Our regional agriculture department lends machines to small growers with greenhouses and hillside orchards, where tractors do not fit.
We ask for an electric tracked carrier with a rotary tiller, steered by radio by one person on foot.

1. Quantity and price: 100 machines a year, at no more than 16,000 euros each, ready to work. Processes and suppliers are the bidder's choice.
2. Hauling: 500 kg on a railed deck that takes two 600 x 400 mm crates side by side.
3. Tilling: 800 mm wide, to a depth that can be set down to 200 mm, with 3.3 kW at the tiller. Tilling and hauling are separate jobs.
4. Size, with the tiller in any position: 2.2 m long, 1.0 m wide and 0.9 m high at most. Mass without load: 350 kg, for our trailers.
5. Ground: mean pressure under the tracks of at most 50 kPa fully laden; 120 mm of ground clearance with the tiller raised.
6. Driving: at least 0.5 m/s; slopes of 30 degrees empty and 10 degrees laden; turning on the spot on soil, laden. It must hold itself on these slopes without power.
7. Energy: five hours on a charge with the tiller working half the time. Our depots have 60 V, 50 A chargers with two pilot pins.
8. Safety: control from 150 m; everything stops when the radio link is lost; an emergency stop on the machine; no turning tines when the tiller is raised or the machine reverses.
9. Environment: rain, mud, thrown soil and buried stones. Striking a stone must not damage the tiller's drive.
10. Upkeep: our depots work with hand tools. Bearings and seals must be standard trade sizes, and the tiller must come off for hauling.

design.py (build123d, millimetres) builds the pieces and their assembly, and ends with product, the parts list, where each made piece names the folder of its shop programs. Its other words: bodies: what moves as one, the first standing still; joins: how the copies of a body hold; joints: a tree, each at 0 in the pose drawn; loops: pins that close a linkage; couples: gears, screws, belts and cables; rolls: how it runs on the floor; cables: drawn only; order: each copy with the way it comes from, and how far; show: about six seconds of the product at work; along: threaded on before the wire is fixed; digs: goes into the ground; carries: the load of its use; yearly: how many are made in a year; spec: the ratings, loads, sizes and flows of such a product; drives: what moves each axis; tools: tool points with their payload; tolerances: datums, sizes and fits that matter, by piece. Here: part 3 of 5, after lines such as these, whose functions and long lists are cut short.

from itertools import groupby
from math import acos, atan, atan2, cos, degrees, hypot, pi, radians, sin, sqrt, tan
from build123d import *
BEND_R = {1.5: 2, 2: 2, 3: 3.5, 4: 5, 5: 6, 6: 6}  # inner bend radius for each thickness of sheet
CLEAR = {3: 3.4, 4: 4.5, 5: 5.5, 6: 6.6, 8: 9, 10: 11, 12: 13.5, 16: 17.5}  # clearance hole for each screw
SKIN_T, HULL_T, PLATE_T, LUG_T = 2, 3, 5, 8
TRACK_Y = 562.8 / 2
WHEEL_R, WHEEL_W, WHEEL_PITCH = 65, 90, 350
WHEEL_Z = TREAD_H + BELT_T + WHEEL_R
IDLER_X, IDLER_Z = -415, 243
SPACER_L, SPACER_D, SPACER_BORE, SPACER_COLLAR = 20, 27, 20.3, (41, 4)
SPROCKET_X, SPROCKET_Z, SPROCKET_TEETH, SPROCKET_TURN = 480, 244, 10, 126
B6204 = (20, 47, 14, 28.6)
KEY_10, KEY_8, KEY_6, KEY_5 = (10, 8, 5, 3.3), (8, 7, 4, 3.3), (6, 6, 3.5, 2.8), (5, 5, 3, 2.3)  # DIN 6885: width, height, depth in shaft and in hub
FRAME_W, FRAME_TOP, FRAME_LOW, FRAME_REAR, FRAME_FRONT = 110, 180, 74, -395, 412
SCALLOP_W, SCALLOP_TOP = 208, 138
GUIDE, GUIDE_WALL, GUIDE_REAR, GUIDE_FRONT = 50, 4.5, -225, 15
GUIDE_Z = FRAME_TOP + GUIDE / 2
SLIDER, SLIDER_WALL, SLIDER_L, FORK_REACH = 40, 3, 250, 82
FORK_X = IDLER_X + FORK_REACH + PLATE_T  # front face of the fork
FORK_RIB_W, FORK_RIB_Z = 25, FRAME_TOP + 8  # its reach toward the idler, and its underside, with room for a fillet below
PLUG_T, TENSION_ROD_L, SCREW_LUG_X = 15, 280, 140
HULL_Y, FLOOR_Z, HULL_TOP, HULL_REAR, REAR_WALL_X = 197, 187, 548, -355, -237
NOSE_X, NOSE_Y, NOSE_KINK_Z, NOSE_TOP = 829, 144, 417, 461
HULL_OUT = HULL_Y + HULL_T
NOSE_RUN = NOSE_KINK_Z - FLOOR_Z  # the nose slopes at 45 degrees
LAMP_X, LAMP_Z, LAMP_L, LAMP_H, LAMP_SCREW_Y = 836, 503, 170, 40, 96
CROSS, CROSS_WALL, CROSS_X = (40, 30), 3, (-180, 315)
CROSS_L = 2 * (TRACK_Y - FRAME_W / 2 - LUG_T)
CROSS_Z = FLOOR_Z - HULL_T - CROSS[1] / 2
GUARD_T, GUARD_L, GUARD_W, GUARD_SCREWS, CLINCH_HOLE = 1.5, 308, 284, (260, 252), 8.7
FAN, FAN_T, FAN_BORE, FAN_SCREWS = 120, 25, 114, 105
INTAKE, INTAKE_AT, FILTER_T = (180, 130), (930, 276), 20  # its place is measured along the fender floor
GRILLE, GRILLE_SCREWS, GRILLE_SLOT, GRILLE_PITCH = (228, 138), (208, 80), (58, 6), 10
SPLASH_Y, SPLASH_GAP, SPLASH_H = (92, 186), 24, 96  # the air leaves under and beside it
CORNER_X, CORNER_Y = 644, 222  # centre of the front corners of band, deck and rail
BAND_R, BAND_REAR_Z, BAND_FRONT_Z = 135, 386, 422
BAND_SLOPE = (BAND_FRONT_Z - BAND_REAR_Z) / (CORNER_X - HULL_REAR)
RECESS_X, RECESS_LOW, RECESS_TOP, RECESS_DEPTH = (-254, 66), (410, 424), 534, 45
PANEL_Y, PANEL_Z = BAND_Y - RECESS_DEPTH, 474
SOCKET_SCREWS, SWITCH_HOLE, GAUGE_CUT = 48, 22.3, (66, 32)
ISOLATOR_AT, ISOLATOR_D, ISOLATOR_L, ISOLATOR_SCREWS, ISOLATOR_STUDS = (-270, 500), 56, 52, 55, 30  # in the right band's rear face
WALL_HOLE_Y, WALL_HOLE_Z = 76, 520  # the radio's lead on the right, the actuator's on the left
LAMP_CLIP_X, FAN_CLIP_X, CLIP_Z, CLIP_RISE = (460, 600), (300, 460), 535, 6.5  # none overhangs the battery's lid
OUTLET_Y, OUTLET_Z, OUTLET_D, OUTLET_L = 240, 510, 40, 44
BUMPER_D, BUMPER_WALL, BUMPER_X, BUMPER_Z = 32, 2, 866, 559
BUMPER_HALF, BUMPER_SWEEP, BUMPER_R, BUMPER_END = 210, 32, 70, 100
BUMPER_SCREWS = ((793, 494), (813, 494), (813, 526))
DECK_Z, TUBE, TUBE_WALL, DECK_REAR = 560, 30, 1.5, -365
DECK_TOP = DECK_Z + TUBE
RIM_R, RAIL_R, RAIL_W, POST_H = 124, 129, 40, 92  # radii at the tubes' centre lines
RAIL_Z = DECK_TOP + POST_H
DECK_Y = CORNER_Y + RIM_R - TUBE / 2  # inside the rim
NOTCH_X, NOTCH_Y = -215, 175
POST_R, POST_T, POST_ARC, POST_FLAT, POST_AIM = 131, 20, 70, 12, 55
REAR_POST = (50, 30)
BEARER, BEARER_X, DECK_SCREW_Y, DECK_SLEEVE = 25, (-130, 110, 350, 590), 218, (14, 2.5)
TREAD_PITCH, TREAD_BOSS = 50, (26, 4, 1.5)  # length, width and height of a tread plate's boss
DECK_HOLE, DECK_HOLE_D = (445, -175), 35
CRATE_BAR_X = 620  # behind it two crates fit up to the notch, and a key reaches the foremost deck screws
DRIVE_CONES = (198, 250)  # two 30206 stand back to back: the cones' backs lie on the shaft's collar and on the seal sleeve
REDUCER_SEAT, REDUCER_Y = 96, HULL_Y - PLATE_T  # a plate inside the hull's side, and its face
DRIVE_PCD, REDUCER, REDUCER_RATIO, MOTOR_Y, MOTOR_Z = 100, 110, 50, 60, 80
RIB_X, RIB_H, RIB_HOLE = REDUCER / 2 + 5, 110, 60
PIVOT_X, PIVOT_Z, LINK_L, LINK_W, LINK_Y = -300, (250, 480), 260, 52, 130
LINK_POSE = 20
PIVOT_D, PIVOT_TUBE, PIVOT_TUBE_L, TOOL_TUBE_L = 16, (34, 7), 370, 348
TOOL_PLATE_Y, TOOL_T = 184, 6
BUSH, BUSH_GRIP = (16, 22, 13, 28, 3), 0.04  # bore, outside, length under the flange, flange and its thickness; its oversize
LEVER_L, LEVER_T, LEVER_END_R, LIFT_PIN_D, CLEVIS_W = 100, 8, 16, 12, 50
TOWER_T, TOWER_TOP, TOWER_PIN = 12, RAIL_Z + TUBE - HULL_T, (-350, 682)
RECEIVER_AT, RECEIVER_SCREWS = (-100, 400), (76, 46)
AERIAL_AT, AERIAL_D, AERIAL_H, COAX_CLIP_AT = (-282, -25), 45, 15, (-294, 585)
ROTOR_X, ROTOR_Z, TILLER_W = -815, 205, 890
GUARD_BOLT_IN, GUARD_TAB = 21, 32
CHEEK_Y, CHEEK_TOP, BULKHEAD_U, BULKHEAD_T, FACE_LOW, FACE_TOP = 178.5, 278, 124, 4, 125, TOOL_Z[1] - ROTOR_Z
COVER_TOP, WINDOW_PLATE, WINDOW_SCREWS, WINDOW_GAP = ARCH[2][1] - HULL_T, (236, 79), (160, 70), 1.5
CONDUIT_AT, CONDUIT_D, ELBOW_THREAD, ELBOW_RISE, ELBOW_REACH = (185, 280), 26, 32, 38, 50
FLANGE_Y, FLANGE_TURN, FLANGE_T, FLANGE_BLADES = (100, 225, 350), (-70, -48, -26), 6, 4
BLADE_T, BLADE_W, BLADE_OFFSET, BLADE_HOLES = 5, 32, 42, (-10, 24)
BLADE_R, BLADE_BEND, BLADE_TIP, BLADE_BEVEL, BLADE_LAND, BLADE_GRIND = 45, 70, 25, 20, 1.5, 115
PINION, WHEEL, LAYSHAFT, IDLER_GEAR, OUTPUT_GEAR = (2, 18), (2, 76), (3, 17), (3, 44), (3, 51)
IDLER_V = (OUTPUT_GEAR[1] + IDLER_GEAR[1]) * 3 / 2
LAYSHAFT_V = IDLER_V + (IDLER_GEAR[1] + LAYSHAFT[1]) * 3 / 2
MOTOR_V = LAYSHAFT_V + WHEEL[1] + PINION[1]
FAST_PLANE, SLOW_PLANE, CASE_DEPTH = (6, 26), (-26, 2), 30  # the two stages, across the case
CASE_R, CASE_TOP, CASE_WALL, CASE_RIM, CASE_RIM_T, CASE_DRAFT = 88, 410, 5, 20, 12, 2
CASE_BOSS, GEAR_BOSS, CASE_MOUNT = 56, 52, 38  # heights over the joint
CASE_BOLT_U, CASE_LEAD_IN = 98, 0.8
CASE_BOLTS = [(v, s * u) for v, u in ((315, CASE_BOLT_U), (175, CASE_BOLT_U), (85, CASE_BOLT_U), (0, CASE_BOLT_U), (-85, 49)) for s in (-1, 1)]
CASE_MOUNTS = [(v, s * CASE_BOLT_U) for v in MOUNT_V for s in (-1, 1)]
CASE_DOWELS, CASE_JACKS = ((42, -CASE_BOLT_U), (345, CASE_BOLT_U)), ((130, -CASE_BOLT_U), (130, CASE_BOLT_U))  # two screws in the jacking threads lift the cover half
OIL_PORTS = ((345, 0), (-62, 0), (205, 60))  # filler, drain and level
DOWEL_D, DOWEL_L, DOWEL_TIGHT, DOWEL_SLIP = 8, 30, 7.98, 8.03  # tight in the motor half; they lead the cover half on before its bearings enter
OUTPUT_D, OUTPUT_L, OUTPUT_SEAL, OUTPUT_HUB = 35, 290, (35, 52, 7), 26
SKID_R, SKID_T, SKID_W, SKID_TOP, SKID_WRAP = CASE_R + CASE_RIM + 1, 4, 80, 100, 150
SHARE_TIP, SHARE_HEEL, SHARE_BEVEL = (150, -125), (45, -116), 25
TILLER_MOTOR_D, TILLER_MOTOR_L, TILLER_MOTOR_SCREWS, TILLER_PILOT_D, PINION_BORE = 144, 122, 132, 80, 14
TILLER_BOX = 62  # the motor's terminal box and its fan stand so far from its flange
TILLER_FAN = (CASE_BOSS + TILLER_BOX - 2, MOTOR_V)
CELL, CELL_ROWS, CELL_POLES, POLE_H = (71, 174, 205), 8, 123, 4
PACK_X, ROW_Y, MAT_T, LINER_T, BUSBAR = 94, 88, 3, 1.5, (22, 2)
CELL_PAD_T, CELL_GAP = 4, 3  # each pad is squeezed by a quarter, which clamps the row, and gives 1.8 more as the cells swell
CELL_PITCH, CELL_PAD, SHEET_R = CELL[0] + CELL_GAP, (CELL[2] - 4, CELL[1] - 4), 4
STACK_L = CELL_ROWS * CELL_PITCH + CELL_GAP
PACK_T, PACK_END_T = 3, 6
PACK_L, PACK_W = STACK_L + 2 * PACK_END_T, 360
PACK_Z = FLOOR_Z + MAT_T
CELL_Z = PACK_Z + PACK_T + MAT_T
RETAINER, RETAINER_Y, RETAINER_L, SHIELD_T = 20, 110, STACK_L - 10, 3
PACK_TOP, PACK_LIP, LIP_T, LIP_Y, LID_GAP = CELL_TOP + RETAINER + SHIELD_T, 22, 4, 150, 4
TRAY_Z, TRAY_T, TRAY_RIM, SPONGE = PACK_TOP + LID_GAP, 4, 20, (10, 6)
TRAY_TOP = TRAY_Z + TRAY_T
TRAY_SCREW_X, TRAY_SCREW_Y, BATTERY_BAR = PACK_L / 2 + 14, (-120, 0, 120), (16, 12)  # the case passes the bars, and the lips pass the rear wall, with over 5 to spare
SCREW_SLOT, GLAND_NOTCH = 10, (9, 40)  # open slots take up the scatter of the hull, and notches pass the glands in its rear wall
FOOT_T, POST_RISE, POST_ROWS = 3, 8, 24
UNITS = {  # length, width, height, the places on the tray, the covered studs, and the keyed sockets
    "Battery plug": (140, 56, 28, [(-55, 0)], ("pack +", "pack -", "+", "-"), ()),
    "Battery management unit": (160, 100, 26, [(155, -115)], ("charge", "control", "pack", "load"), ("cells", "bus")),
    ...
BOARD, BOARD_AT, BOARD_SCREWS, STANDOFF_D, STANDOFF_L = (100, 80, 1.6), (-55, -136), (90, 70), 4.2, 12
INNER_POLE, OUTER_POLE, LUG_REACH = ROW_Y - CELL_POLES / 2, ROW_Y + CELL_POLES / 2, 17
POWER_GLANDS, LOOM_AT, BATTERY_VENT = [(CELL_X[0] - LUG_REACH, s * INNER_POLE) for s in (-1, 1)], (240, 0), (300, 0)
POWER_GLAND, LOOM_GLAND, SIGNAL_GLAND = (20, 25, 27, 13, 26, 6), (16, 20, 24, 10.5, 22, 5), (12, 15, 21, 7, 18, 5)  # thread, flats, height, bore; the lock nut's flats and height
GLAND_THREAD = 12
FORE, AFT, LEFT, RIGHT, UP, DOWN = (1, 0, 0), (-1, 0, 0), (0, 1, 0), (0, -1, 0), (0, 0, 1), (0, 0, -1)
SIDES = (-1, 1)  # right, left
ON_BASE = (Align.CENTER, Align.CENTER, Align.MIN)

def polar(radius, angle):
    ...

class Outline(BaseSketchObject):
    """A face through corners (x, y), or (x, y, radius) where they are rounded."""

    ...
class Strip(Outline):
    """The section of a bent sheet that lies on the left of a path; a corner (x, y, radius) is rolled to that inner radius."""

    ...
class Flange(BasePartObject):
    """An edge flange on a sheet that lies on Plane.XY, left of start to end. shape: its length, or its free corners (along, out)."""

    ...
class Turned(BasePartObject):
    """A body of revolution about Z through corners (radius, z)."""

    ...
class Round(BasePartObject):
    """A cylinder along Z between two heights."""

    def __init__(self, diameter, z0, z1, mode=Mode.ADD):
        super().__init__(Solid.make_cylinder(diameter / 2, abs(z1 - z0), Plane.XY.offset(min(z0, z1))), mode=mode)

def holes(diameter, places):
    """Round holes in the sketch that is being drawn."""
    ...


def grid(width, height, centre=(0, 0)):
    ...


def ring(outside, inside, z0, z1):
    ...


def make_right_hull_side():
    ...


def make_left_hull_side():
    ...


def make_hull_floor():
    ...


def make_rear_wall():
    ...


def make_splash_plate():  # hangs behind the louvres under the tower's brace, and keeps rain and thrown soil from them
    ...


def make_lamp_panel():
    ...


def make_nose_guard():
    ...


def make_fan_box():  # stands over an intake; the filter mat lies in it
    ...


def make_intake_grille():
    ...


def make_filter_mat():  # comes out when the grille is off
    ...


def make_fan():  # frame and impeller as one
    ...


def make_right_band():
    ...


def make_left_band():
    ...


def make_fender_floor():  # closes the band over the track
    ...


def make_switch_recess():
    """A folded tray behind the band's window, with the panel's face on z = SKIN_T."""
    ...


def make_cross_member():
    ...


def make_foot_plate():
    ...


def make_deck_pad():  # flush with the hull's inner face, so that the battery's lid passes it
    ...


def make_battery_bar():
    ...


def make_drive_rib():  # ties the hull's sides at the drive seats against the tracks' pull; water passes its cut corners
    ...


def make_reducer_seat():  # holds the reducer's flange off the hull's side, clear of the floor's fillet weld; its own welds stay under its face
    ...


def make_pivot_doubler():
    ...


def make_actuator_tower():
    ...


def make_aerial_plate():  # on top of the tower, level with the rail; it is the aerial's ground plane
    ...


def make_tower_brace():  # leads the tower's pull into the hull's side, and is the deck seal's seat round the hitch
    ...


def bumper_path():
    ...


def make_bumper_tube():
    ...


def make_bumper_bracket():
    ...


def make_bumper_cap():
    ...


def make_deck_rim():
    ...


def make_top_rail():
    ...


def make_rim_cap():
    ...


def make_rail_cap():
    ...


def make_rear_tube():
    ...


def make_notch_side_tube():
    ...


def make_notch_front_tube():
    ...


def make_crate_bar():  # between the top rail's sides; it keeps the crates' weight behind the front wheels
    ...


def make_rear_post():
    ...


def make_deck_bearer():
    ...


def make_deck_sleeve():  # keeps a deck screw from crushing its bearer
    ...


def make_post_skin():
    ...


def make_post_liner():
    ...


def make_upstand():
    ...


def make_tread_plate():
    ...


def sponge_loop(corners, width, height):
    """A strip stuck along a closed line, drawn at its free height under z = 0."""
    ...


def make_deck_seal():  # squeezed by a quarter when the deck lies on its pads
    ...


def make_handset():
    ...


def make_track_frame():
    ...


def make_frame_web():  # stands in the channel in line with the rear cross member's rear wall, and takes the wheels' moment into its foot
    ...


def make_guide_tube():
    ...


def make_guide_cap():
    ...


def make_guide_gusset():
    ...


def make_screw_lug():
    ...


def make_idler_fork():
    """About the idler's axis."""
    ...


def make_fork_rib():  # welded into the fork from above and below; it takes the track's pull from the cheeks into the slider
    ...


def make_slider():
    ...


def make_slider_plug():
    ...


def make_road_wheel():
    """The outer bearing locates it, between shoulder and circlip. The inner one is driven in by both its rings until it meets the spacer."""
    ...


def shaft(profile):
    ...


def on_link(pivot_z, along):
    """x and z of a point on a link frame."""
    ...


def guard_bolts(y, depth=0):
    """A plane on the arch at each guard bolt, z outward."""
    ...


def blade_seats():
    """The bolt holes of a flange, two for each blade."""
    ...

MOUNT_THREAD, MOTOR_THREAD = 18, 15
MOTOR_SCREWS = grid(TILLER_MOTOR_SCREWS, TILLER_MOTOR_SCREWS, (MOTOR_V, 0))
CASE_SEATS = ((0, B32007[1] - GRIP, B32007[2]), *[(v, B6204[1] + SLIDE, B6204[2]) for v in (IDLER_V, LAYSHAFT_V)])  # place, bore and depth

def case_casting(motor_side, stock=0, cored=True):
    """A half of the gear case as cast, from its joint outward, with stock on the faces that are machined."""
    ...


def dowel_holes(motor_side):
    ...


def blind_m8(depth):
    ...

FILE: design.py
def gear_case(motor_side):
    """Holds 2 litres of gear oil, up to the level plug. The joint and the motor's flange are closed with flange sealant."""
    with BuildPart() as case:
        add(case_casting(motor_side))
        for v, bore, width in CASE_SEATS:
            with Locations((v, 0)):
                r = bore / 2
                Turned((0, CASE_DEPTH), (r + 0.5, CASE_DEPTH), (r, CASE_DEPTH + 0.5), (r, CASE_DEPTH + width), (0, CASE_DEPTH + width), mode=Mode.SUBTRACT)
        with Locations((IDLER_V, 0), (LAYSHAFT_V, 0)):
            Round(B6204[1] - 8, CASE_DEPTH, CASE_DEPTH + B6204[2] + 1.5, mode=Mode.SUBTRACT)
        for v, d in [(0, OUTPUT_SEAL[1])] + [(MOTOR_V, TILLER_PILOT_D)] * motor_side:
            with Locations((v, 0)):
                Turned((0, CASE_DEPTH), (d / 2, CASE_DEPTH), (d / 2, CASE_BOSS - CASE_LEAD_IN), (d / 2 + CASE_LEAD_IN, CASE_BOSS), (0, CASE_BOSS), mode=Mode.SUBTRACT)
        with Locations(*CASE_BOLTS):
            Round(8 if motor_side else CLEAR[8], 0, CASE_RIM_T, mode=Mode.SUBTRACT)
        with Locations(*CASE_MOUNTS):
            if motor_side:
                blind_m8(MOUNT_THREAD)
            else:
                Round(CLEAR[8], 0, CASE_MOUNT, mode=Mode.SUBTRACT)
        with Locations(*dowel_holes(motor_side)):
            Round(DOWEL_TIGHT if motor_side else DOWEL_SLIP, 0, CASE_RIM_T, mode=Mode.SUBTRACT)
        if motor_side:
            with Locations(*[Plane((v, u, CASE_BOSS), z_dir=DOWN) for v, u in MOTOR_SCREWS]):
                blind_m8(MOTOR_THREAD)
        else:
            with Locations(*OIL_PORTS):
                Round(16, CASE_DEPTH, CASE_BOSS, mode=Mode.SUBTRACT)
            with Locations(*CASE_JACKS):
                Round(8, 0, CASE_RIM_T, mode=Mode.SUBTRACT)
    return case.part


def make_motor_case_half():
    return gear_case(True)


def make_cover_case_half():
    return gear_case(False)


SKID_BOLTS = [(v, u) for v, u in CASE_BOLTS if v < 0 or (v < SKID_TOP and u < 0)]  # on the cover half, whose u runs aft
RIM_BOLTS = [bolt for bolt in CASE_BOLTS if bolt not in SKID_BOLTS]
SHARE_EDGE = (Vector(SHARE_TIP), Vector(SKID_R + SKID_T + 12, 0))


def skid_path(radius):
    """Down the front of the gear case and round under it."""
    return [(radius, SKID_TOP), (radius, -radius * tan(radians(SKID_WRAP / 2)), radius), polar(radius, -SKID_WRAP) + polar(15, -SKID_WRAP - 90)]


def make_case_skid():  # takes the soil and the stones in the gear case's stead
    with BuildPart() as skid:
        with BuildSketch():
            Strip(skid_path(SKID_R), SKID_T)
        extrude(amount=SKID_W / 2, both=True)
    return skid.part


def make_skid_ear():
    with BuildPart() as ear:
        with BuildSketch():
            Outline(*skid_path(SKID_R), *skid_path(CASE_R + 2.8)[::-1])
            holes(CLEAR[8] - 0.5, [(-u, v) for v, u in SKID_BOLTS])
        extrude(amount=SKID_T)
    return ear.part


def centre_share(ground=True):
    """Splits the strip that the innermost blades leave, ahead of the skid."""
    way, land, slope = (SHARE_EDGE[1] - SHARE_EDGE[0]).normalized(), BLADE_LAND / 2, tan(radians(SHARE_BEVEL))
    with BuildPart() as share:
        with BuildSketch():
            Outline((0, 0), SHARE_HEEL, *SHARE_EDGE)
            Circle(SKID_R + SKID_T, mode=Mode.SUBTRACT)
        extrude(amount=LUG_T / 2, both=True)
        if ground:
            with BuildSketch(Plane(SHARE_EDGE[0], x_dir=way.rotate(Axis.Z, 90), z_dir=way)):
                for s in SIDES:
                    Outline((-1, s * (land - slope)), (LUG_T, s * (land + LUG_T * slope)), (-1, s * (land + LUG_T * slope)))
            extrude(amount=2 * SKID_R, both=True, mode=Mode.SUBTRACT)
    return share.part


def make_centre_share():
    return centre_share()


def make_tiller_stator():
    """From its flange; x is up and y forward."""
    with BuildPart() as stator:
        with BuildSketch():
            RectangleRounded(TILLER_MOTOR_SCREWS + 24, TILLER_MOTOR_SCREWS + 24, 12)
            holes(CLEAR[8], grid(TILLER_MOTOR_SCREWS, TILLER_MOTOR_SCREWS))
        extrude(amount=12)
        Round(TILLER_PILOT_D - 0.04, -4, 0)
        with BuildSketch(Plane.XY.offset(12)):
            Circle(TILLER_MOTOR_D / 2)
            with PolarLocations(TILLER_MOTOR_D / 2, 24):
                Rectangle(14, 9, mode=Mode.SUBTRACT)  # cooling ribs
        extrude(amount=TILLER_MOTOR_L - 12)
        with Locations((0, TILLER_MOTOR_D / 2 + 2, TILLER_BOX)):
            Box(56, 28, 56)  # terminal box for phases and Hall sensors
        Round(20.2, -4, TILLER_MOTOR_L - 6, mode=Mode.SUBTRACT)
        Round(91, 26, TILLER_MOTOR_L - 26, mode=Mode.SUBTRACT)
    return stator.part


PINION_FACE = FAST_PLANE[0] - 1
SHAFT_END = PINION_FACE + 0.5 - CASE_BOSS  # short of the pinion's face, so that the washer clamps it


def make_tiller_rotor():
    shoulder, end = FAST_PLANE[1] + 1 - CASE_BOSS, SHAFT_END
    with BuildPart() as rotor:
        Round(20, shoulder, TILLER_MOTOR_L - 7)
        Round(90, 26.1, TILLER_MOTOR_L - 26.1)
        Round(PINION_BORE + 0.01, end, shoulder)
        Round(5, end, end + 12.5, mode=Mode.SUBTRACT)  # centre hole DIN 332 M5
        with Locations((PINION_BORE / 2 - 0.5, 0, (shoulder + end) / 2)):
            Box(KEY_5[1], KEY_5[0], 18)  # key
    return rotor.part


# ---------------------------------------------------------------- battery and electrics


def make_battery_case():
    half, height = PACK_W / 2, PACK_TOP - PACK_Z
    with BuildPart() as case:
        with BuildSketch(Plane.YZ):
            Strip([(-half, height), (-half, 0), (half, 0), (half, height)], PACK_T)
        extrude(amount=PACK_L / 2, both=True)
    return case.part


def make_battery_end():  # bears the clamping and the swelling of both rows
    half, height, corner = PACK_W / 2 - PACK_T, PACK_TOP - PACK_Z, BEND_R[PACK_T] + 0.3
    with BuildPart() as end:
        with BuildSketch():
            Outline((-half, PACK_T, corner), (half, PACK_T, corner), (half, height), (-half, height))
        extrude(amount=PACK_END_T)
    return end.part


def edge_cuts(end):
    """The open screw slots and the gland notches in the end of the lip or lid that is being drawn."""
    tip = PACK_L / 2 + PACK_LIP
    with Locations(*[(end * tip, y) for y in TRAY_SCREW_Y]):
        SlotCenterToCenter(2 * (tip - TRAY_SCREW_X + 3), SCREW_SLOT, mode=Mode.SUBTRACT)
    with Locations(*[(end * tip, s * WALL_HOLE_Y) for s in SIDES]):
        RectangleRounded(2 * GLAND_NOTCH[0], GLAND_NOTCH[1], 4, mode=Mode.SUBTRACT)


def make_battery_lip():  # lies on a battery bar; its ends are folded up as lifting eyes
    root, tip, ear_l, eye = PACK_L / 2, PACK_L / 2 + PACK_LIP, 32, 10
    heel, width = root + 3, PACK_LIP - 3
    with BuildPart() as lip:
        with BuildSketch():
            Outline((root, -LIP_Y), (tip, -LIP_Y), (tip, LIP_Y), (root, LIP_Y))
            edge_cuts(1)
        extrude(amount=LIP_T)
        for start, end in (((heel, -LIP_Y), (tip, -LIP_Y)), ((tip, LIP_Y), (heel, LIP_Y))):
            Flange(start, end, 90, LIP_T, [(width, ear_l, 8), (0, ear_l, 8)])
        with Locations(Location((heel + width / 2, 0, LIP_T + BEND_R[LIP_T] + ear_l - width / 2 - 1), (90, 0, 0))):
            Round(eye, -PACK_W, PACK_W, mode=Mode.SUBTRACT)
    return lip.part


def sheet(length, width, thickness):
    with BuildPart() as body:
        with BuildSketch():
            RectangleRounded(length, width, SHEET_R)
        extrude(amount=thickness)
    return body.part


def make_battery_mat():
    return sheet(STACK_L - 2, PACK_W - 14, MAT_T)


def make_cell_pad():  # parts two cells, or a cell and the case
    return sheet(*CELL_PAD, CELL_PAD_T)


def make_cell_liner():  # parts the rows from each other and from the case
    return sheet(STACK_L - 2 * CELL_GAP, CELL[2], LINER_T)


def make_cell_retainer():  # lies on a row's shoulders, between the vents and the outer poles
    with BuildPart() as bar:
        with BuildSketch(Plane.YZ):
            Rectangle(RETAINER, RETAINER)
        extrude(amount=RETAINER_L / 2, both=True)
    return bar.part


def make_terminal_shield():  # between the terminals and the lid
    with BuildPart() as shield:
        with BuildSketch():
            with Locations((PACK_X, 0)):
                RectangleRounded(RETAINER_L, PACK_W - 16, 6)
            holes(POWER_GLAND[4] + 7, POWER_GLANDS)
            holes(LOOM_GLAND[4] + 7, [LOOM_AT, BATTERY_VENT])
        extrude(amount=SHIELD_T)
    return shield.part


def make_retainer_strip():  # the lid squeezes it by a third, and so holds the cells down
    with BuildPart() as strip:
        Box(RETAINER_L, *SPONGE, align=ON_BASE)
    return strip.part


def make_cell():
    with BuildPart() as cell:
        with BuildSketch():
            RectangleRounded(*CELL[:2], 3)
        extrude(amount=CELL[2])
        with GridLocations(0, CELL_POLES, 1, 2):
            Round(18, CELL[2], CELL[2] + POLE_H)
            Round(6, CELL[2] + POLE_H - 10, CELL[2] + POLE_H, mode=Mode.SUBTRACT)
    return cell.part


def make_cell_busbar():  # its slots take up the scatter of the cells' pitch
    with BuildPart() as bar:
        with BuildSketch():
            SlotCenterToCenter(CELL_PITCH, BUSBAR[0])
            with GridLocations(CELL_PITCH, 0, 2, 1):
                SlotCenterToCenter(2, CLEAR[6], mode=Mode.SUBTRACT)
        extrude(amount=BUSBAR[1])
    return bar.part


TERMINAL_WASHERS, TERMINAL_L = ((18, 1.6), (14, 1.7)), 14  # outside and height of the flat washer, and of the conical one as tightened


def make_terminal_screw():  # the flat washer spreads the load on the copper, and the conical one keeps it up as the joint settles
    (flat_d, flat_t), (cone_d, cone_h) = TERMINAL_WASHERS
    head = flat_t + cone_h
    with BuildPart() as screw:
        Round(flat_d, 0, flat_t)
        Turned((0, flat_t), (cone_d / 2, flat_t), (cone_d / 2, head - 0.2), (HEXAGON[6][0] / 2, head), (0, head))
        with Locations((0, 0, head)):
            add(hex_bolt(6, TERMINAL_L))
    return screw.part


def make_pack_fuse():  # joins the two rows, and so guards the leads ahead of the main fuse
    with BuildPart() as fuse:
        with BuildSketch():
            SlotCenterToCenter(2 * INNER_POLE, 18)
            holes(CLEAR[6], [(s * INNER_POLE, 0) for s in SIDES])
        extrude(amount=BUSBAR[1])
        Box(28, 20, 12, align=ON_BASE)
    return fuse.part


def make_cable_lug():
    with BuildPart() as lug:
        with BuildSketch():
            with Locations((8, 0)):
                SlotCenterToCenter(16, 16)
            holes(6.4, [(0, 0)])
        extrude(amount=BUSBAR[1])
        with Locations((LUG_REACH, 0)):
            Round(13, 0, 14)
    return lug.part


def unit_screws(name, centre=(0, 0)):
    length, width = UNITS[name][:2]
    return grid(length - 10, width - 14, centre)


def make_lid_seal():  # squeezed by a third when the lid lies on its spacers
    low_left, high_left, low_right, high_right = grid(PACK_L - PACK_END_T, PACK_W - PACK_T, (PACK_X, 0))
    return sponge_loop([(*corner, 6) for corner in (low_left, low_right, high_right, high_left)], *SPONGE)


def make_electrics_tray():  # the battery's lid; its long edges are folded up, so that they stay straight on the seal
    low_left, high_left, low_right, high_right = grid(PACK_L + 4, PACK_W + 4, (PACK_X, 0))
    with BuildPart() as tray:
        with BuildSketch():
            Outline(low_left, low_right, high_right, high_left)
            with Locations((PACK_X, 0)):
                RectangleRounded(PACK_L + 2 * PACK_LIP, 2 * LIP_Y - 10, 6)  # between the lifting eyes
                for end in SIDES:
                    edge_cuts(end)
            holes(4, [p for name, unit in UNITS.items() for centre in unit[3] for p in unit_screws(name, centre)])
            holes(STANDOFF_D, grid(*BOARD_SCREWS, BOARD_AT))
            holes(POWER_GLAND[0] + 0.2, POWER_GLANDS)
            holes(LOOM_GLAND[0] + 0.2, [LOOM_AT])
            holes(SIGNAL_GLAND[0] + 0.2, [BATTERY_VENT])
        extrude(amount=TRAY_T)
        for start, end in ((low_left, low_right), (high_right, high_left)):
            Flange(start, end, 90, TRAY_T, TRAY_RIM)
    return tray.part


def unit_posts(name):
    """Where each terminal stands on top of a unit: in pairs, or on a narrow unit in one row."""
    length, width, _, _, studs, sockets = UNITS[name]
    rows = 1 + (width > 2 * POST_ROWS)
    columns = (len(studs + sockets) + rows - 1) // rows
    return {post: (((k // rows + 0.5) / columns - 0.5) * (length - 24), (k % rows - (rows - 1) / 2) * POST_ROWS) for k, post in enumerate(studs + sockets)}


def electric_unit(name):
    length, width, height, _, studs, _ = UNITS[name]
    with BuildPart() as unit:
        with BuildSketch():
            RectangleRounded(length, width, 3)
            holes(CLEAR[4], unit_screws(name))
        extrude(amount=FOOT_T)
        with BuildSketch():
            RectangleRounded(length - 22, width, 3)
        extrude(amount=height)
        if width > 60:
            with Locations(*[(0, s * (width / 4 + 10), height) for s in SIDES]):
                with GridLocations(0, 8, 1, int(width / 25)):
                    Box(length, 4, 12, mode=Mode.SUBTRACT)  # cooling ribs
        for post, (x, y) in unit_posts(name).items():
            with Locations((x, y, height)):
                if post in studs:
                    Round(16, 0, POST_RISE)
                else:
                    Box(18, 14, POST_RISE, align=ON_BASE)
                    Box(21, 5, POST_RISE - 2, align=(Align.CENTER, Align.MIN, Align.MIN))  # the plug's latch and key
    return unit.part


def make_cable_clip():
    """On z = 0, with the lead along x."""
    with BuildPart() as clip:
        Box(20, 20, 2, align=ON_BASE)
        with BuildSketch(Plane.YZ):
            with Locations((0, CLIP_RISE)):
                Circle(CLIP_RISE - 1.5)
            holes(6, [(0, CLIP_RISE)])
        extrude(amount=4, both=True)
    return clip.part


def make_control_board():
    with BuildPart() as board:
        with BuildSketch():
            RectangleRounded(*BOARD[:2], 3)
            holes(3.2, grid(*BOARD_SCREWS))
        extrude(amount=BOARD[2])
    return board.part


def make_receiver():
    with BuildPart() as receiver:
        with BuildSketch():
            RectangleRounded(RECEIVER_SCREWS[0] + 12, RECEIVER_SCREWS[1] + 14, 4)
            holes(CLEAR[3], grid(*RECEIVER_SCREWS))
        extrude(amount=FOOT_T)
        with BuildSketch():
            RectangleRounded(RECEIVER_SCREWS[0] - 12, RECEIVER_SCREWS[1] + 14, 4)
        extrude(amount=24)
        with Locations(Location((22, 30, 14), (-90, 0, 0))):
            Round(8, 0, 14)  # aerial socket
    return receiver.part


def make_aerial():  # a low dome that stands wholly above the rail
    with BuildPart() as aerial:
        Turned((0, 0), (AERIAL_D / 2, 0), (AERIAL_D / 2 - 1, AERIAL_H, 10), (0, AERIAL_H))
        shank(SIGNAL_GLAND[0], GLAND_THREAD)
    return aerial.part


def make_lamp_body():
    with BuildPart() as lamp:
        with BuildSketch():
            SlotOverall(2 * LAMP_SCREW_Y + 20, 24)
            holes(CLEAR[5], [(-LAMP_SCREW_Y, 0), (LAMP_SCREW_Y, 0)])
        extrude(amount=FOOT_T)
        with BuildSketch():
            RectangleRounded(LAMP_L, LAMP_H, 5)
        extrude(amount=22)
        Round(9.4, -8, 0)  # cable boot
        with Locations((0, 0, 22)):
            Box(LAMP_L - 16, LAMP_H - 18, 6, mode=Mode.SUBTRACT)
            with GridLocations(44, LAMP_H - 9, 4, 2):
                Round(5, 0, 1.5)  # bezel screws
        with BuildSketch():  # cowl
            Strip([(-LAMP_L / 2, -LAMP_H / 2 + 5), (-LAMP_L / 2, LAMP_H / 2, 3), (LAMP_L / 2, LAMP_H / 2, 3), (LAMP_L / 2, -LAMP_H / 2 + 5)], SKIN_T)
        extrude(amount=30)
        with Locations(*[Location((s * x, LAMP_H / 2 + SKIN_T, 9), (-90, 0, 0)) for s in SIDES for x in (20, 76)]):
            Turned((0, 0), (3.5, 0), (3.5, 2.5, 1.5), (0, 2.5))  # its screws
    return lamp.part


def make_lamp_lens():
    with BuildPart() as lens:
        with Locations((0, 0, 19)):
            Box(LAMP_L - 16, LAMP_H - 18, 2, align=ON_BASE)
        with GridLocations(12.5, 0, 12, 1):
            Turned((0, 21), (6, 21), (3.5, 23), (0, 23))
    return lens.part


def panel_switch(collar_d, collar_h):
    """The fixed part of a 22 mm switch, from the panel's face."""
    with BuildPart() as body:
        Turned((0, -14), (11, -14), (11, 0), (collar_d / 2, 0), (collar_d / 2, collar_h, 1.5), (0, collar_h))
    return body.part


def make_stop_body():
    return panel_switch(29.5, 11)


def make_key_switch_body():
    return panel_switch(30, 9)


def make_stop_head():
    with BuildPart() as head:
        Turned((0, 11), (9, 11), (9, 20), (20, 20, 1.5), (20, 39, 9), (0, 39))
        with PolarLocations(21, 12):
            Round(5, 22, 39, mode=Mode.SUBTRACT)  # flutes for the twist that releases it
    return head.part


def make_key():
    """The key in its lock, with the spare on its ring."""
    with BuildPart() as key:
        Round(19, 9, 10.5)
        with BuildSketch(Plane.YZ):
            with Locations((0, 21)):
                Rectangle(8, 24)
            with Locations((0, 43)):
                RectangleRounded(24, 22, 7)
        extrude(amount=3, both=True)
        with BuildSketch(Plane.XY.offset(RECESS_DEPTH + 3)):
            with Locations((0, -14)):
                Circle(11)
                Circle(9.5, mode=Mode.SUBTRACT)
            with Locations((0, -36)):
                RectangleRounded(26, 26, 10)
        extrude(amount=2, both=True)
        with BuildSketch(Plane.XY.offset(RECESS_DEPTH + 3)):
            Outline((-3.5, -48), (-3.5, -74), (0, -78), (3.5, -74), (3.5, -48))  # the spare's blade
        extrude(amount=1, both=True)
    return key.part


def make_switch_nut():
    return ring(29, 22, -SKIN_T - 6, -SKIN_T)


def make_switch_contacts():
    with BuildPart() as contacts:
        with Locations((0, 0, -17)):
            Box(30, 30, 6)
        with Locations((0, 0, -33)):
            Box(20, 38, 28)
    return contacts.part


def make_battery_gauge():
    with BuildPart() as gauge:
        with BuildSketch():
            RectangleRounded(GAUGE_CUT[0] + 8, GAUGE_CUT[1] + 8, 3)
        extrude(amount=3)
        with Locations((0, 0, -11)):
            Box(GAUGE_CUT[0] - 0.2, GAUGE_CUT[1] - 0.2, 22)
        with Locations((0, 0, -SKIN_T - 2)):
            Box(GAUGE_CUT[0] + 1, 10, 4)  # catches
        with Locations((-6, 0, 3)):
            Box(44, 22, 1.6, mode=Mode.SUBTRACT)  # display
    return gauge.part


def make_charging_socket():
    with BuildPart() as socket:
        with BuildSketch():
            RectangleRounded(SOCKET_SCREWS + 14, SOCKET_SCREWS + 14, 6)
            holes(CLEAR[4], grid(SOCKET_SCREWS, SOCKET_SCREWS))
        extrude(amount=4)
        Turned((0, -30), (19.5, -30), (19.5, 4), (24, 4), (24, 18), (27, 18), (27, 32, 4), (0, 32))  # with its screw cap
    return socket.part


def make_isolator_body():
    with BuildPart() as body:
        with BuildSketch():
            RectangleRounded(ISOLATOR_SCREWS + 17, ISOLATOR_SCREWS + 17, 8)
            holes(CLEAR[5], grid(ISOLATOR_SCREWS, ISOLATOR_SCREWS))
        extrude(amount=4)
        Round(ISOLATOR_D, POST_RISE - ISOLATOR_L, 10)
        with GridLocations(ISOLATOR_STUDS, 0, 2, 1):
            Round(20, -ISOLATOR_L, 0)  # covered studs
    return body.part


def make_isolator_knob():
    with BuildPart() as knob:
        Round(ISOLATOR_D - 6, 10, 16)
        with BuildSketch(Plane.XY.offset(16)):
            SlotOverall(ISOLATOR_D - 8, 13, rotation=90)
        extrude(amount=18)
        with Locations(Location((0, 14, 25), (0, 90, 0))):
            Round(7, -10, 10, mode=Mode.SUBTRACT)  # for a padlock
    return knob.part


def make_tool_outlet():
    """The socket for the tiller, with the conduit's plug in it."""
    r = OUTLET_D / 2
    with BuildPart() as outlet:
        Turned((0, -14), (r, -14), (r, 0), (r + 6, 0), (r + 6, 22, 2), (r + 1, 22), (r - 3, OUTLET_L), (0, OUTLET_L))
    return outlet.part


def make_outlet_nut():
    return hex_nut(OUTLET_D, 50, 7)


# ---------------------------------------------------------------- standard parts

HEXAGON = {4: (7, 2.8, 3.2, 5), 5: (8, 3.5, 4.7, 6.2), 6: (10, 4, 5.2, 7), 8: (13, 5.3, 6.8, 9.2), 10: (16, 6.4, 8.4, 11.4), 12: (18, 7.5, 10.8, 14.4), 16: (24, 10, 14.8, 19.6)}  # across flats, head, nut, lock nut
BUTTON = {3: (5.7, 1.65, 2), 4: (7.6, 2.2, 2.5), 5: (9.5, 2.75, 3), 6: (10.5, 3.3, 4), 8: (14, 4.4, 5)}  # head, its height, key
CAP = {4: (7, 3), 5: (8.5, 4), 6: (10, 5), 8: (13, 6)}  # head, key


def shank(d, length):
    Turned((0, -length), (d / 2 - 0.5, -length), (d / 2, 0.5 - length), (d / 2, 0), (0, 0))


def hexagon(flats, height):
    with BuildSketch() as face:
        RegularPolygon(flats / 2, 6, major_radius=False)
    extrude(face.sketch, height)
    Turned((0, 0), (flats * 0.6, 0), (flats * 0.6, height - flats * 0.1), (flats / 2, height), (0, height), mode=Mode.INTERSECT)


def socket(key, top, depth):
    with BuildSketch(Plane.XY.offset(top)) as face:
        RegularPolygon(key / 2, 6, major_radius=False)
    extrude(face.sketch, -depth, mode=Mode.SUBTRACT)


def hex_bolt(d, length):
    with BuildPart() as bolt:
        hexagon(*HEXAGON[d][:2])
        shank(d, length)
    return bolt.part


def cap_screw(d, length):
    with BuildPart() as screw:
        Turned((0, 0), (CAP[d][0] / 2, 0), (CAP[d][0] / 2, 0.9 * d), (CAP[d][0] / 2 - 0.1 * d, d), (0, d))
        socket(CAP[d][1], d, d / 2)
        shank(d, length)
    return screw.part


def button_screw(d, length):
    head, height, key = BUTTON[d]
    with BuildPart() as screw:
        Turned((0, 0), (head / 2, 0), (head / 2, 0.15 * height), (0.42 * head, 0.62 * height, height), (0.22 * head, height), (0, height))
        socket(key, height, 0.6 * height)
        shank(d, length)
    return screw.part


def hex_nut(d, flats, height, insert=0):
    with BuildPart() as nut:
        hexagon(flats, height)
        if insert:
            Turned((0, height), (0.47 * flats, height), (0.4 * flats, insert), (0, insert))
        Round(d, 0, insert or height, mode=Mode.SUBTRACT)
    return nut.part


def plain_nut(d):
    return hex_nut(d, HEXAGON[d][0], HEXAGON[d][2])


def lock_nut(d):
    return hex_nut(d, HEXAGON[d][0], *HEXAGON[d][2:])


def flange_bolt(length):
    """M8."""
    with BuildPart() as bolt:
        hexagon(HEXAGON[8][0], 8.1)
        Turned((0, 0), (9, 0), (9, 1.2), (6.5, 2.4), (0, 2.4))
        shank(8, length)
    return bolt.part


def make_clinch_nut():
    with BuildPart() as nut:
        Turned((3, -0.9), (CLINCH_HOLE / 2, -0.9), (CLINCH_HOLE / 2, 0), (5.5, 0), (5.5, 4), (3, 4))
    return nut.part


def dowel(d, length):
    return shaft([(0.4 * d, 0), (d / 2, 0.1 * d), (d / 2, length - 0.1 * d), (0.4 * d, length)])


def inner_ring(bearing):
    return ring(bearing[3], bearing[0], 0, bearing[2])


def outer_ring(bearing):
    """With its balls and seals, which lie a little under the ring's faces."""
    r0, r1, width = bearing[3] / 2 + 0.03, bearing[1] / 2, bearing[2]
    with BuildPart() as body:
        Turned((r0, 0.3), (r1 - 3.5, 0.3), (r1 - 3.5, 0), (r1, 0), (r1, width), (r1 - 3.5, width), (r1 - 3.5, width - 0.3), (r0, width - 0.3))
    return body.part


def taper_ring(bearing, cup):
    """The cone of a taper roller bearing, with its rollers and cage, or its cup; the cone's back is on z = 0."""
    bore, outside, width, rib, cone_w, cup_w = bearing
    wide, narrow, stand = outside / 2 - 2.5, outside / 2 - 6, width - cup_w
    nose = wide - (wide - narrow) * (cone_w - 1 - stand) / cup_w
    with BuildPart() as body:
        if cup:
            Turned((wide + 0.03, stand), (outside / 2, stand), (outside / 2, width), (narrow + 0.03, width))
        else:
            Turned((bore / 2, 0), (rib / 2, 0), (rib / 2, stand / 2), (wide, stand / 2), (wide, stand), (nose, cone_w - 1), (bore / 2 + 3.5, cone_w - 1), (bore / 2 + 3.5, cone_w), (bore / 2, cone_w))
    return body.part


def roller_ring(bearing, outer):
    """The outer ring of a roller bearing NJ, with its rollers and cage, or its inner ring, whose flange is on z = 0."""
    bore, outside, width, race, flange = bearing
    lip, shoulder, rollers = 2.5, outside / 2 - 4, race / 2 + 0.03
    with BuildPart() as body:
        if outer:
            Turned((shoulder, 0), (outside / 2, 0), (outside / 2, width), (shoulder, width), (shoulder, width - lip), (rollers, width - lip), (rollers, lip + 0.03), (shoulder, lip + 0.03))
        else:
            Turned((bore / 2, 0), (flange / 2, 0), (flange / 2, lip), (race / 2, lip), (race / 2, width), (bore / 2, width))
    return body.part


def circlip(clip):
    with BuildPart() as body:
        add(ring(clip[0], clip[3], 0, clip[2]))
        with Locations((0, -clip[0] / 2)):
            Box(7, 20, 10, mode=Mode.SUBTRACT)
    return body.part


def shaft_seal(seal):
    r0, r1, width = seal[0] / 2, seal[1] / 2, seal[2]
    with BuildPart() as body:
        Turned((r0, 0), (r1, 0), (r1, width), (r1 - 2, width), (r1 - 2, 2), (r0 + 2.5, 2), (r0 + 2.5, width - 1), (r0, width - 1))
    return body.part


def parallel_key(key, length):
    with BuildPart() as body:
        with BuildSketch():
            SlotOverall(length, key[0])
        extrude(amount=key[1])
        chamfer(body.faces().sort_by(Axis.Z)[0].edges() + body.faces().sort_by(Axis.Z)[-1].edges(), 0.3)
    return body.part


def make_pivot_bush():
    bore, outside, length, flange, thick = BUSH
    seat = (outside + BUSH_GRIP) / 2
    with BuildPart() as bush:
        Turned((bore / 2, -length), (seat - 0.3, -length), (seat, 0.8 - length), (seat, 0), (flange / 2, 0), (flange / 2, thick), (bore / 2, thick))
    return bush.part


def make_clevis_screw():
    """From the end of its shoulder."""
    r = LIFT_PIN_D / 2
    with BuildPart() as screw:
        Turned((0, -16), (4.1, -16), (5, -15.1), (5, 0), (r - 0.3, 0), (r, 0.3), (r, CLEVIS_W), (9, CLEVIS_W), (9, CLEVIS_W + 9, 0.8), (0, CLEVIS_W + 9))
        socket(6, CLEVIS_W + 9, 4.9)
    return screw.part


def grommet(hole, bore, panel):
    r = hole / 2
    with BuildPart() as body:
        Turned((bore / 2, 2), (r + 1.5, 2), (r + 1.5, 0), (r, 0), (r, -panel), (r + 1.5, -panel), (r + 1.5, -panel - 2), (bore / 2, -panel - 2))
    return body.part


def gland(size):
    """With its sealing ring, from the panel's face."""
    d, flats, height, bore = size[:4]
    with BuildPart() as body:
        hexagon(flats, 0.64 * height)
        Turned((0, 0), (0.48 * flats, 0), (0.48 * flats, height, 0.25 * height), (0, height))
        shank(d, GLAND_THREAD)
        Round(bore, -GLAND_THREAD, height, mode=Mode.SUBTRACT)
    return body.part


def gland_nut(size):
    return hex_nut(size[0], *size[4:])


def make_battery_vent():
    with BuildPart() as vent:
        hexagon(17, 7)
        shank(SIGNAL_GLAND[0], GLAND_THREAD)
    return vent.part


def make_drain_plug():
    with BuildPart() as plug:
        Round(21, 0, 4.5)
        shank(16, 10.5)
        socket(8, 4.5, 7.5)
    return plug.part


def make_oil_plug():
    with BuildPart() as plug:
        hexagon(19, 8)
        Round(22, 0, 2)
        shank(16, 12)
    return plug.part


# ---------------------------------------------------------------- places


def place(at, z=UP, x=None):
    return Plane(at, x_dir=x or (LEFT if abs(Vector(z).X) > 0.9 else FORE), z_dir=z).location


def upright(y, x=0, z=0):
    """For a plate drawn in x and z."""
    return place((x, y, z), RIGHT)


def across(x, y=0, z=0):
    """For a plate drawn in y and z."""
    return place((x, y, z), FORE)


def outward(side, x, y, z, turn=0):
    """For a piece whose z points away from the machine's middle."""
    return place((x, side * y, z), (0, side, 0), (cos(radians(turn)), 0, sin(radians(turn))))


def up(z):
    return Pos(0, 0, z)


FLIP = Rot(180, 0, 0)
WHEEL_AT = [(k * WHEEL_PITCH, WHEEL_Z) for k in (-1, 0, 1)] + [(IDLER_X, IDLER_Z)]

WHEELS = [outward(s, x, TRACK_Y, z) for s in SIDES for x, z in WHEEL_AT]
WHEEL_ENDS = [w * end for w in WHEELS for end in (Pos(), FLIP)]
DRIVES = [outward(s, SPROCKET_X, 0, SPROCKET_Z, 90) for s in SIDES]
DRIVE_BEARINGS = [d * end for d in DRIVES for end in (up(DRIVE_CONES[0]), up(DRIVE_CONES[1]) * FLIP)]
SHAFTS = [outward(s, SPROCKET_X, 0, SPROCKET_Z, SPROCKET_TURN) for s in SIDES]
MOTORS = [place((SPROCKET_X, s * MOTOR_Y, SPROCKET_Z + MOTOR_Z), UP, FORE) for s in SIDES]
NOSE = place((NOSE_X - NOSE_RUN / 2, 0, FLOOR_Z + NOSE_RUN / 2), (1, 0, -1), (1, 0, 1)) * up(HULL_T)
BUMPER = Pos(BUMPER_X, 0, BUMPER_Z)
PANEL = upright(-PANEL_Y, 0, PANEL_Z)
OUTLET = place((HULL_REAR, OUTLET_Y, OUTLET_Z), AFT)
RECEIVER = place((REAR_WALL_X - HULL_T, *RECEIVER_AT), AFT, RIGHT)
ISOLATOR = place((HULL_REAR, *ISOLATOR_AT), AFT)
FENDER = place((HULL_REAR + SKIN_T + 0.2, 0, BAND_REAR_Z + 7), (-BAND_SLOPE, 0, 1), (1, 0, BAND_SLOPE))
INTAKES = [FENDER * Pos(INTAKE_AT[0], s * INTAKE_AT[1], -SKIN_T / 2) * FLIP for s in SIDES]
GRILLE_SEATS = [intake * Pos(x, y) for intake in INTAKES for x, y in grid(*GRILLE_SCREWS)]
HULL_FANS = [intake * up(-FILTER_T - SKIN_T) * FLIP for intake in INTAKES]
FAN_CORNERS = grid(FAN_SCREWS, FAN_SCREWS)
LOOM_PORTS = [(Pos(*LOOM_AT, TRAY_TOP), TRAY_T), (place((REAR_WALL_X - HULL_T, WALL_HOLE_Y, WALL_HOLE_Z), AFT), HULL_T)]  # seat and wall
SMALL_PORTS = [(Pos(*BATTERY_VENT, TRAY_TOP), TRAY_T), (place((REAR_WALL_X - HULL_T, -WALL_HOLE_Y, WALL_HOLE_Z), AFT), HULL_T)]
AERIAL = Pos(*AERIAL_AT, TOWER_TOP + HULL_T)
COAX_CLIP = outward(-1, COAX_CLIP_AT[0], TOWER_T / 2, COAX_CLIP_AT[1], 90)
CABLE_CLIPS = [outward(-1, x, HULL_Y, CLIP_Z) * FLIP for x in LAMP_CLIP_X] + [outward(s, x, HULL_OUT, CLIP_Z) for s in SIDES for x in FAN_CLIP_X]
DECK_LEVELS = (DECK_Z + TUBE / 2, RAIL_Z + TUBE / 2)
DECK_SCREWS = [(x, s * DECK_SCREW_Y) for x in BEARER_X for s in SIDES]
PLATE_Z = DECK_Z + BEARER

LINK_WAY = (-cos(radians(LINK_POSE)), 0, sin(radians(LINK_POSE)))
LINKS = [place((PIVOT_X, 0, z), LEFT, LINK_WAY) for z in PIVOT_Z]
BUSH_SEATS = [link * Pos(along, 0, 0) * end * up(length / 2) for link in LINKS for along, length in ((0, PIVOT_TUBE_L), (LINK_L, TOOL_TUBE_L)) for end in (FLIP, Pos())]
TOOL_EYES = [on_link(z, LINK_L) for z in PIVOT_Z]
LIFT_PIN = on_link(PIVOT_Z[0], LEVER_L)
ACTUATOR_L = (LIFT_PIN - Vector(TOWER_PIN)).length
PULL = (LIFT_PIN - Vector(TOWER_PIN)).normalized()
ACTUATOR_WAY = (PULL.X, 0, PULL.Y)
ACTUATOR = place((TOWER_PIN[0], 0, TOWER_PIN[1]), ACTUATOR_WAY, (PULL.Y, 0, -PULL.X))
CLEVISES = [place((x, -CLEVIS_W / 2, z), LEFT) for x, z in (TOWER_PIN, (LIFT_PIN.X, LIFT_PIN.Y))]
TRUNNIONS = [outward(s, x, y, z) for x, y, z in [(PIVOT_X, HULL_OUT, z) for z in PIVOT_Z] + [(eye.X, TOOL_PLATE_Y, eye.Y) for eye in TOOL_EYES] for s in SIDES]

TILLER = Pos(ROTOR_X, 0, ROTOR_Z)
GEAR_TURNS = {MOTOR_V: 180 / PINION[1], LAYSHAFT_V: 180, IDLER_V: 180 / IDLER_GEAR[1], 0: 0}  # so that the teeth mesh
MOTOR_AXIS, LAY_AXIS, IDLER_AXIS, OUTPUT_AXIS = [place((ROTOR_X, 0, ROTOR_Z + v), LEFT, UP) * Rot(0, 0, turn) for v, turn in GEAR_TURNS.items()]
COVER_HALF, MOTOR_HALF = [outward(s, ROTOR_X, 0, ROTOR_Z, 90) for s in SIDES]
TILLER_MOTOR = MOTOR_HALF * Pos(MOTOR_V, 0, CASE_BOSS)
MOTOR_FAN = TILLER * across(-BULKHEAD_U - BULKHEAD_T, *TILLER_FAN) * FLIP
ELBOW = TILLER * outward(1, CONDUIT_AT[0], CHEEK_Y + PLATE_T, CONDUIT_AT[1], 180)
WINDOW_HALVES = [TILLER * Location((0, 0, COVER_TOP), turn) for turn in (180, 0)]
WINDOW_SEATS = [half * Pos(s * WINDOW_SCREWS[0] / 2, WINDOW_SCREWS[1]) for half in WINDOW_HALVES for s in SIDES]
ROTOR_FRAME = place((ROTOR_X, 0, ROTOR_Z), LEFT, AFT)
FLANGES = [(s, ROTOR_FRAME * Location((0, 0, s * y), turn)) for s in SIDES for y, turn in zip(FLANGE_Y, FLANGE_TURN)]
CURLS = (1, -1, 1, -1)  # outward or inward, for the blades of a flange
BLADES = [(s * curl, flange * Rot(0, 0, -360 * k / FLANGE_BLADES) * up(s * (FLANGE_T + BLADE_T) / 2 - s * curl * BLADE_T / 2)) for s, flange in FLANGES for k, curl in enumerate(CURLS)]
BLADE_BOLTS = [flange * Pos(seat) * (Pos() if s > 0 else FLIP) for s, flange in FLANGES for seat in blade_seats()]
GUARD_SEATS = [TILLER * p.location for s in SIDES for p in guard_bolts(s * (TILLER_W / 2 - GUARD_BOLT_IN))]

CELL_MIDDLE = CELL_Z + CELL[2] / 2
PAD_X = [PACK_X + (k - CELL_ROWS / 2) * CELL_PITCH for k in range(CELL_ROWS + 1)]
LINER_Y = (PACK_T - PACK_W / 2 + LINER_T, CELL[1] / 2 - ROW_Y + LINER_T, PACK_W / 2 - PACK_T)  # their left faces
UNIT_SCREWS = [p for name, unit in UNITS.items() for centre in unit[3] for p in unit_screws(name, centre)]


def in_keyseat(key, shaft_d, z):
    return place((shaft_d / 2 - key[2], 0, z), FORE, UP)


def on_tray(name):
    unit = electric_unit(name)
    return [Pos(x, y, TRAY_TOP) * unit for x, y in UNITS[name][3]]


def copies(piece, places):
    return [p * piece for p in places]


if __name__ == "__main__":
    assembly = Compound(children=[
        up(FLOOR_Z - HULL_T) * make_hull_floor(),  # Hull floor-1
        upright(-HULL_Y) * make_right_hull_side(),  # Right hull side-1
        upright(HULL_Y) * make_left_hull_side(),  # Left hull side-1
        across(REAR_WALL_X - HULL_T) * make_rear_wall(),  # Rear wall-1
        Pos() * make_lamp_panel(),  # Lamp panel-1
        Pos() * make_right_band(),  # Right band-1
        Pos() * make_left_band(),  # Left band-1
        *copies(make_fender_floor(), (FENDER * FLIP, FENDER)),  # Fender floor
        upright(SKIN_T - PANEL_Y) * make_switch_recess(),  # Switch recess-1
        *copies(make_cross_member(), [place((x, -CROSS_L / 2, CROSS_Z), UP, LEFT) for x in CROSS_X]),  # Cross member
        *copies(make_foot_plate(), [upright(s * (CROSS_L + LUG_T) / 2, x, CROSS_Z) for s in SIDES for x in CROSS_X]),  # Foot plate
        *copies(make_deck_pad(), [Pos(x, y, HULL_TOP) for x, y in DECK_SCREWS]),  # Deck pad
        *copies(make_battery_bar(), [Pos(PACK_X + s * TRAY_SCREW_X, 0, PACK_TOP - LIP_T) for s in SIDES]),  # Battery bar
        *copies(make_drive_rib(), [across(SPROCKET_X + s * RIB_X, 0, FLOOR_Z) for s in SIDES]),  # Drive rib
        *copies(make_reducer_seat(), [d * up(REDUCER_Y) for d in DRIVES]),  # Reducer seat
        *copies(make_pivot_doubler(), [upright(s * (HULL_Y - LUG_T / 2), PIVOT_X, sum(PIVOT_Z) / 2) for s in SIDES]),  # Pivot doubler
        upright(0) * make_actuator_tower(),  # Actuator tower-1
        AERIAL * up(-HULL_T) * make_aerial_plate(),  # Aerial plate-1
        *copies(make_tower_brace(), [place((0, 0, HULL_TOP - PLATE_T / 2), (0, 0, s)) for s in SIDES]),  # Tower brace
        *copies(make_splash_plate(), [place((REAR_WALL_X - HULL_T, 0, HULL_TOP - PLATE_T - SPLASH_H / 2), (0, 0, s)) for s in SIDES]),  # Splash plate
        NOSE * make_nose_guard(),  # Nose guard-1
        *copies(button_screw(6, 10), [NOSE * Pos(x, y, GUARD_T) for x, y in grid(*GUARD_SCREWS)]),  # Nose guard screw, thread lock
        *copies(make_clinch_nut(), [NOSE * Pos(x, y, -HULL_T) * FLIP for x, y in grid(*GUARD_SCREWS)]),  # Nose guard nut
        *copies(make_fan_box(), [intake * up(-FILTER_T - SKIN_T) for intake in INTAKES]),  # Fan box
        *copies(make_filter_mat(), [intake * up(-FILTER_T) for intake in INTAKES]),  # Filter mat
        *copies(make_intake_grille(), INTAKES),  # Intake grille
        *copies(button_screw(6, 10), [p * up(SKIN_T) for p in GRILLE_SEATS]),  # Grille screw, thread lock
        *copies(make_clinch_nut(), [p * up(-SKIN_T) * FLIP for p in GRILLE_SEATS]),  # Grille nut
        *copies(make_fan(), HULL_FANS),  # Hull fan
        *copies(button_screw(4, 35), [fan * Pos(x, y, -SKIN_T) * FLIP for fan in HULL_FANS for x, y in FAN_CORNERS]),  # Hull fan screw
        *copies(lock_nut(4), [fan * Pos(x, y, FAN_T) for fan in HULL_FANS for x, y in FAN_CORNERS]),  # Hull fan nut
        BUMPER * make_bumper_tube(),  # Bumper tube-1
        *copies(make_bumper_bracket(), [upright(s * (HULL_OUT + PLATE_T / 2)) for s in SIDES]),  # Bumper bracket
        *copies(make_bumper_cap(), [BUMPER * place(bumper_path()[k], polar(1, s * (90 + BUMPER_SWEEP)), UP) for k, s in ((0, -1), (3, 1))]),  # Bumper cap
        *copies(button_screw(8, 20), [outward(s, x, HULL_OUT + PLATE_T, z) for s in SIDES for x, z in BUMPER_SCREWS]),  # Bumper screw
        *copies(lock_nut(8), [outward(s, x, HULL_Y, z) * FLIP for s in SIDES for x, z in BUMPER_SCREWS]),  # Bumper nut
        across(LAMP_X, 0, LAMP_Z) * make_lamp_body(),  # Lamp body-1
        across(LAMP_X, 0, LAMP_Z) * make_lamp_lens(),  # Lamp lens-1
        *copies(button_screw(5, 14), [across(LAMP_X + FOOT_T, s * LAMP_SCREW_Y, LAMP_Z) for s in SIDES]),  # Lamp screw
        *copies(lock_nut(5), [across(LAMP_X - HULL_T, s * LAMP_SCREW_Y, LAMP_Z) * FLIP for s in SIDES]),  # Lamp nut

        up(DECK_Z) * make_deck_rim(),  # Deck rim-1
        up(RAIL_Z) * make_top_rail(),  # Top rail-1
        *copies(make_rim_cap(), [across(DECK_REAR, s * (CORNER_Y + RIM_R), DECK_LEVELS[0]) for s in SIDES]),  # Rim cap
        *copies(make_rail_cap(), [across(DECK_REAR, s * (CORNER_Y + RAIL_R), DECK_LEVELS[1]) for s in SIDES]),  # Rail cap
        *copies(make_rear_tube(), [place((DECK_REAR + TUBE / 2, s * DECK_Y, z), (0, 0, -s), (0, -s, 0)) for z in DECK_LEVELS for s in SIDES]),  # Rear tube
        *copies(make_notch_side_tube(), [place((DECK_REAR + TUBE / 2, s * (NOTCH_Y - TUBE / 2), z), (0, 0, s)) for z in DECK_LEVELS for s in SIDES]),  # Notch side tube
        *copies(make_notch_front_tube(), [place((NOTCH_X - TUBE / 2, TUBE / 2 - NOTCH_Y, z), DOWN, LEFT) for z in DECK_LEVELS]),  # Notch front tube
        place((CRATE_BAR_X, -DECK_Y, DECK_LEVELS[1]), UP, LEFT) * make_crate_bar(),  # Crate bar-1
        *copies(make_rear_post(), [place((DECK_REAR + SKIN_T + REAR_POST[0] / 2, s * (DECK_Y - 8 + REAR_POST[1] / 2), DECK_TOP), LEFT, UP) for s in SIDES]),  # Rear post
        *copies(make_post_skin(), [Location((CORNER_X, s * CORNER_Y, DECK_TOP), s * POST_AIM) for s in SIDES]),  # Post skin
        *copies(make_post_liner(), [Location((CORNER_X, s * CORNER_Y, DECK_TOP), s * POST_AIM) for s in SIDES]),  # Post liner
        up(DECK_TOP) * make_upstand(),  # Upstand-1
        *copies(make_deck_bearer(), [place((x, -DECK_Y, DECK_Z + BEARER / 2), UP, LEFT) for x in BEARER_X]),  # Deck bearer
        *copies(make_deck_sleeve(), [Pos(x, y, DECK_Z) for x, y in DECK_SCREWS]),  # Deck sleeve
        up(PLATE_Z) * make_tread_plate(),  # Tread plate-1
        up(DECK_Z) * make_deck_seal(),  # Deck seal-1
        *copies(button_screw(8, 40), [Pos(x, y, PLATE_Z + SKIN_T) for x, y in DECK_SCREWS]),  # Deck screw, thread lock
        Pos(*DECK_HOLE, PLATE_Z + SKIN_T) * grommet(DECK_HOLE_D, 0, SKIN_T),  # Deck plug-1
        Pos(-65, -190, PLATE_Z + SKIN_T + TREAD_BOSS[2]) * make_handset(),  # Handset-1

        *copies(make_track_frame(), [Pos(0, s * TRACK_Y) for s in SIDES]),  # Track frame
        *copies(make_frame_web(), [across(CROSS_X[0] - CROSS[0] / 2, s * TRACK_Y, SCALLOP_TOP) for s in SIDES]),  # Frame web
        *copies(make_guide_tube(), [Pos(GUIDE_REAR, s * TRACK_Y, GUIDE_Z) for s in SIDES]),  # Guide tube
        *copies(make_guide_cap(), [across(GUIDE_FRONT, s * TRACK_Y, GUIDE_Z) for s in SIDES]),  # Guide cap
        *copies(make_guide_gusset(), [across(GUIDE_REAR + 4, s * TRACK_Y, FRAME_TOP) for s in SIDES]),  # Guide gusset
        *copies(make_screw_lug(), [across(SCREW_LUG_X, s * TRACK_Y, FRAME_TOP) for s in SIDES]),  # Screw lug
        *copies(make_idler_fork(), [Pos(IDLER_X, s * TRACK_Y, IDLER_Z) for s in SIDES]),  # Idler fork
        *copies(make_fork_rib(), [Pos(FORK_X - PLATE_T - FORK_RIB_W, s * TRACK_Y, FORK_RIB_Z) * Rot(0, 0, -90) for s in SIDES]),  # Fork rib
        *copies(make_slider(), [Pos(FORK_X, s * TRACK_Y, GUIDE_Z) for s in SIDES]),  # Slider
        *copies(make_slider_plug(), [across(FORK_X + SLIDER_L - PLUG_T, s * TRACK_Y, GUIDE_Z) for s in SIDES]),  # Slider plug
        *copies(shaft([(8, -TENSION_ROD_L), (8, 0)]), [across(FORK_X + SLIDER_L - PLUG_T - 2 + TENSION_ROD_L, s * TRACK_Y, GUIDE_Z) for s in SIDES]),  # Tension rod
        *copies(plain_nut(16), [across(SCREW_LUG_X + dx, s * TRACK_Y, GUIDE_Z) * turn for s in SIDES for dx, turn in ((0, FLIP), (LUG_T, Pos()))]),  # Tension nut
        *copies(make_road_wheel(), WHEELS),  # Wheel
        *copies(outer_ring(B6204), [w * up(SPACER_L / 2) for w in WHEEL_ENDS]),  # Wheel bearing outer ring
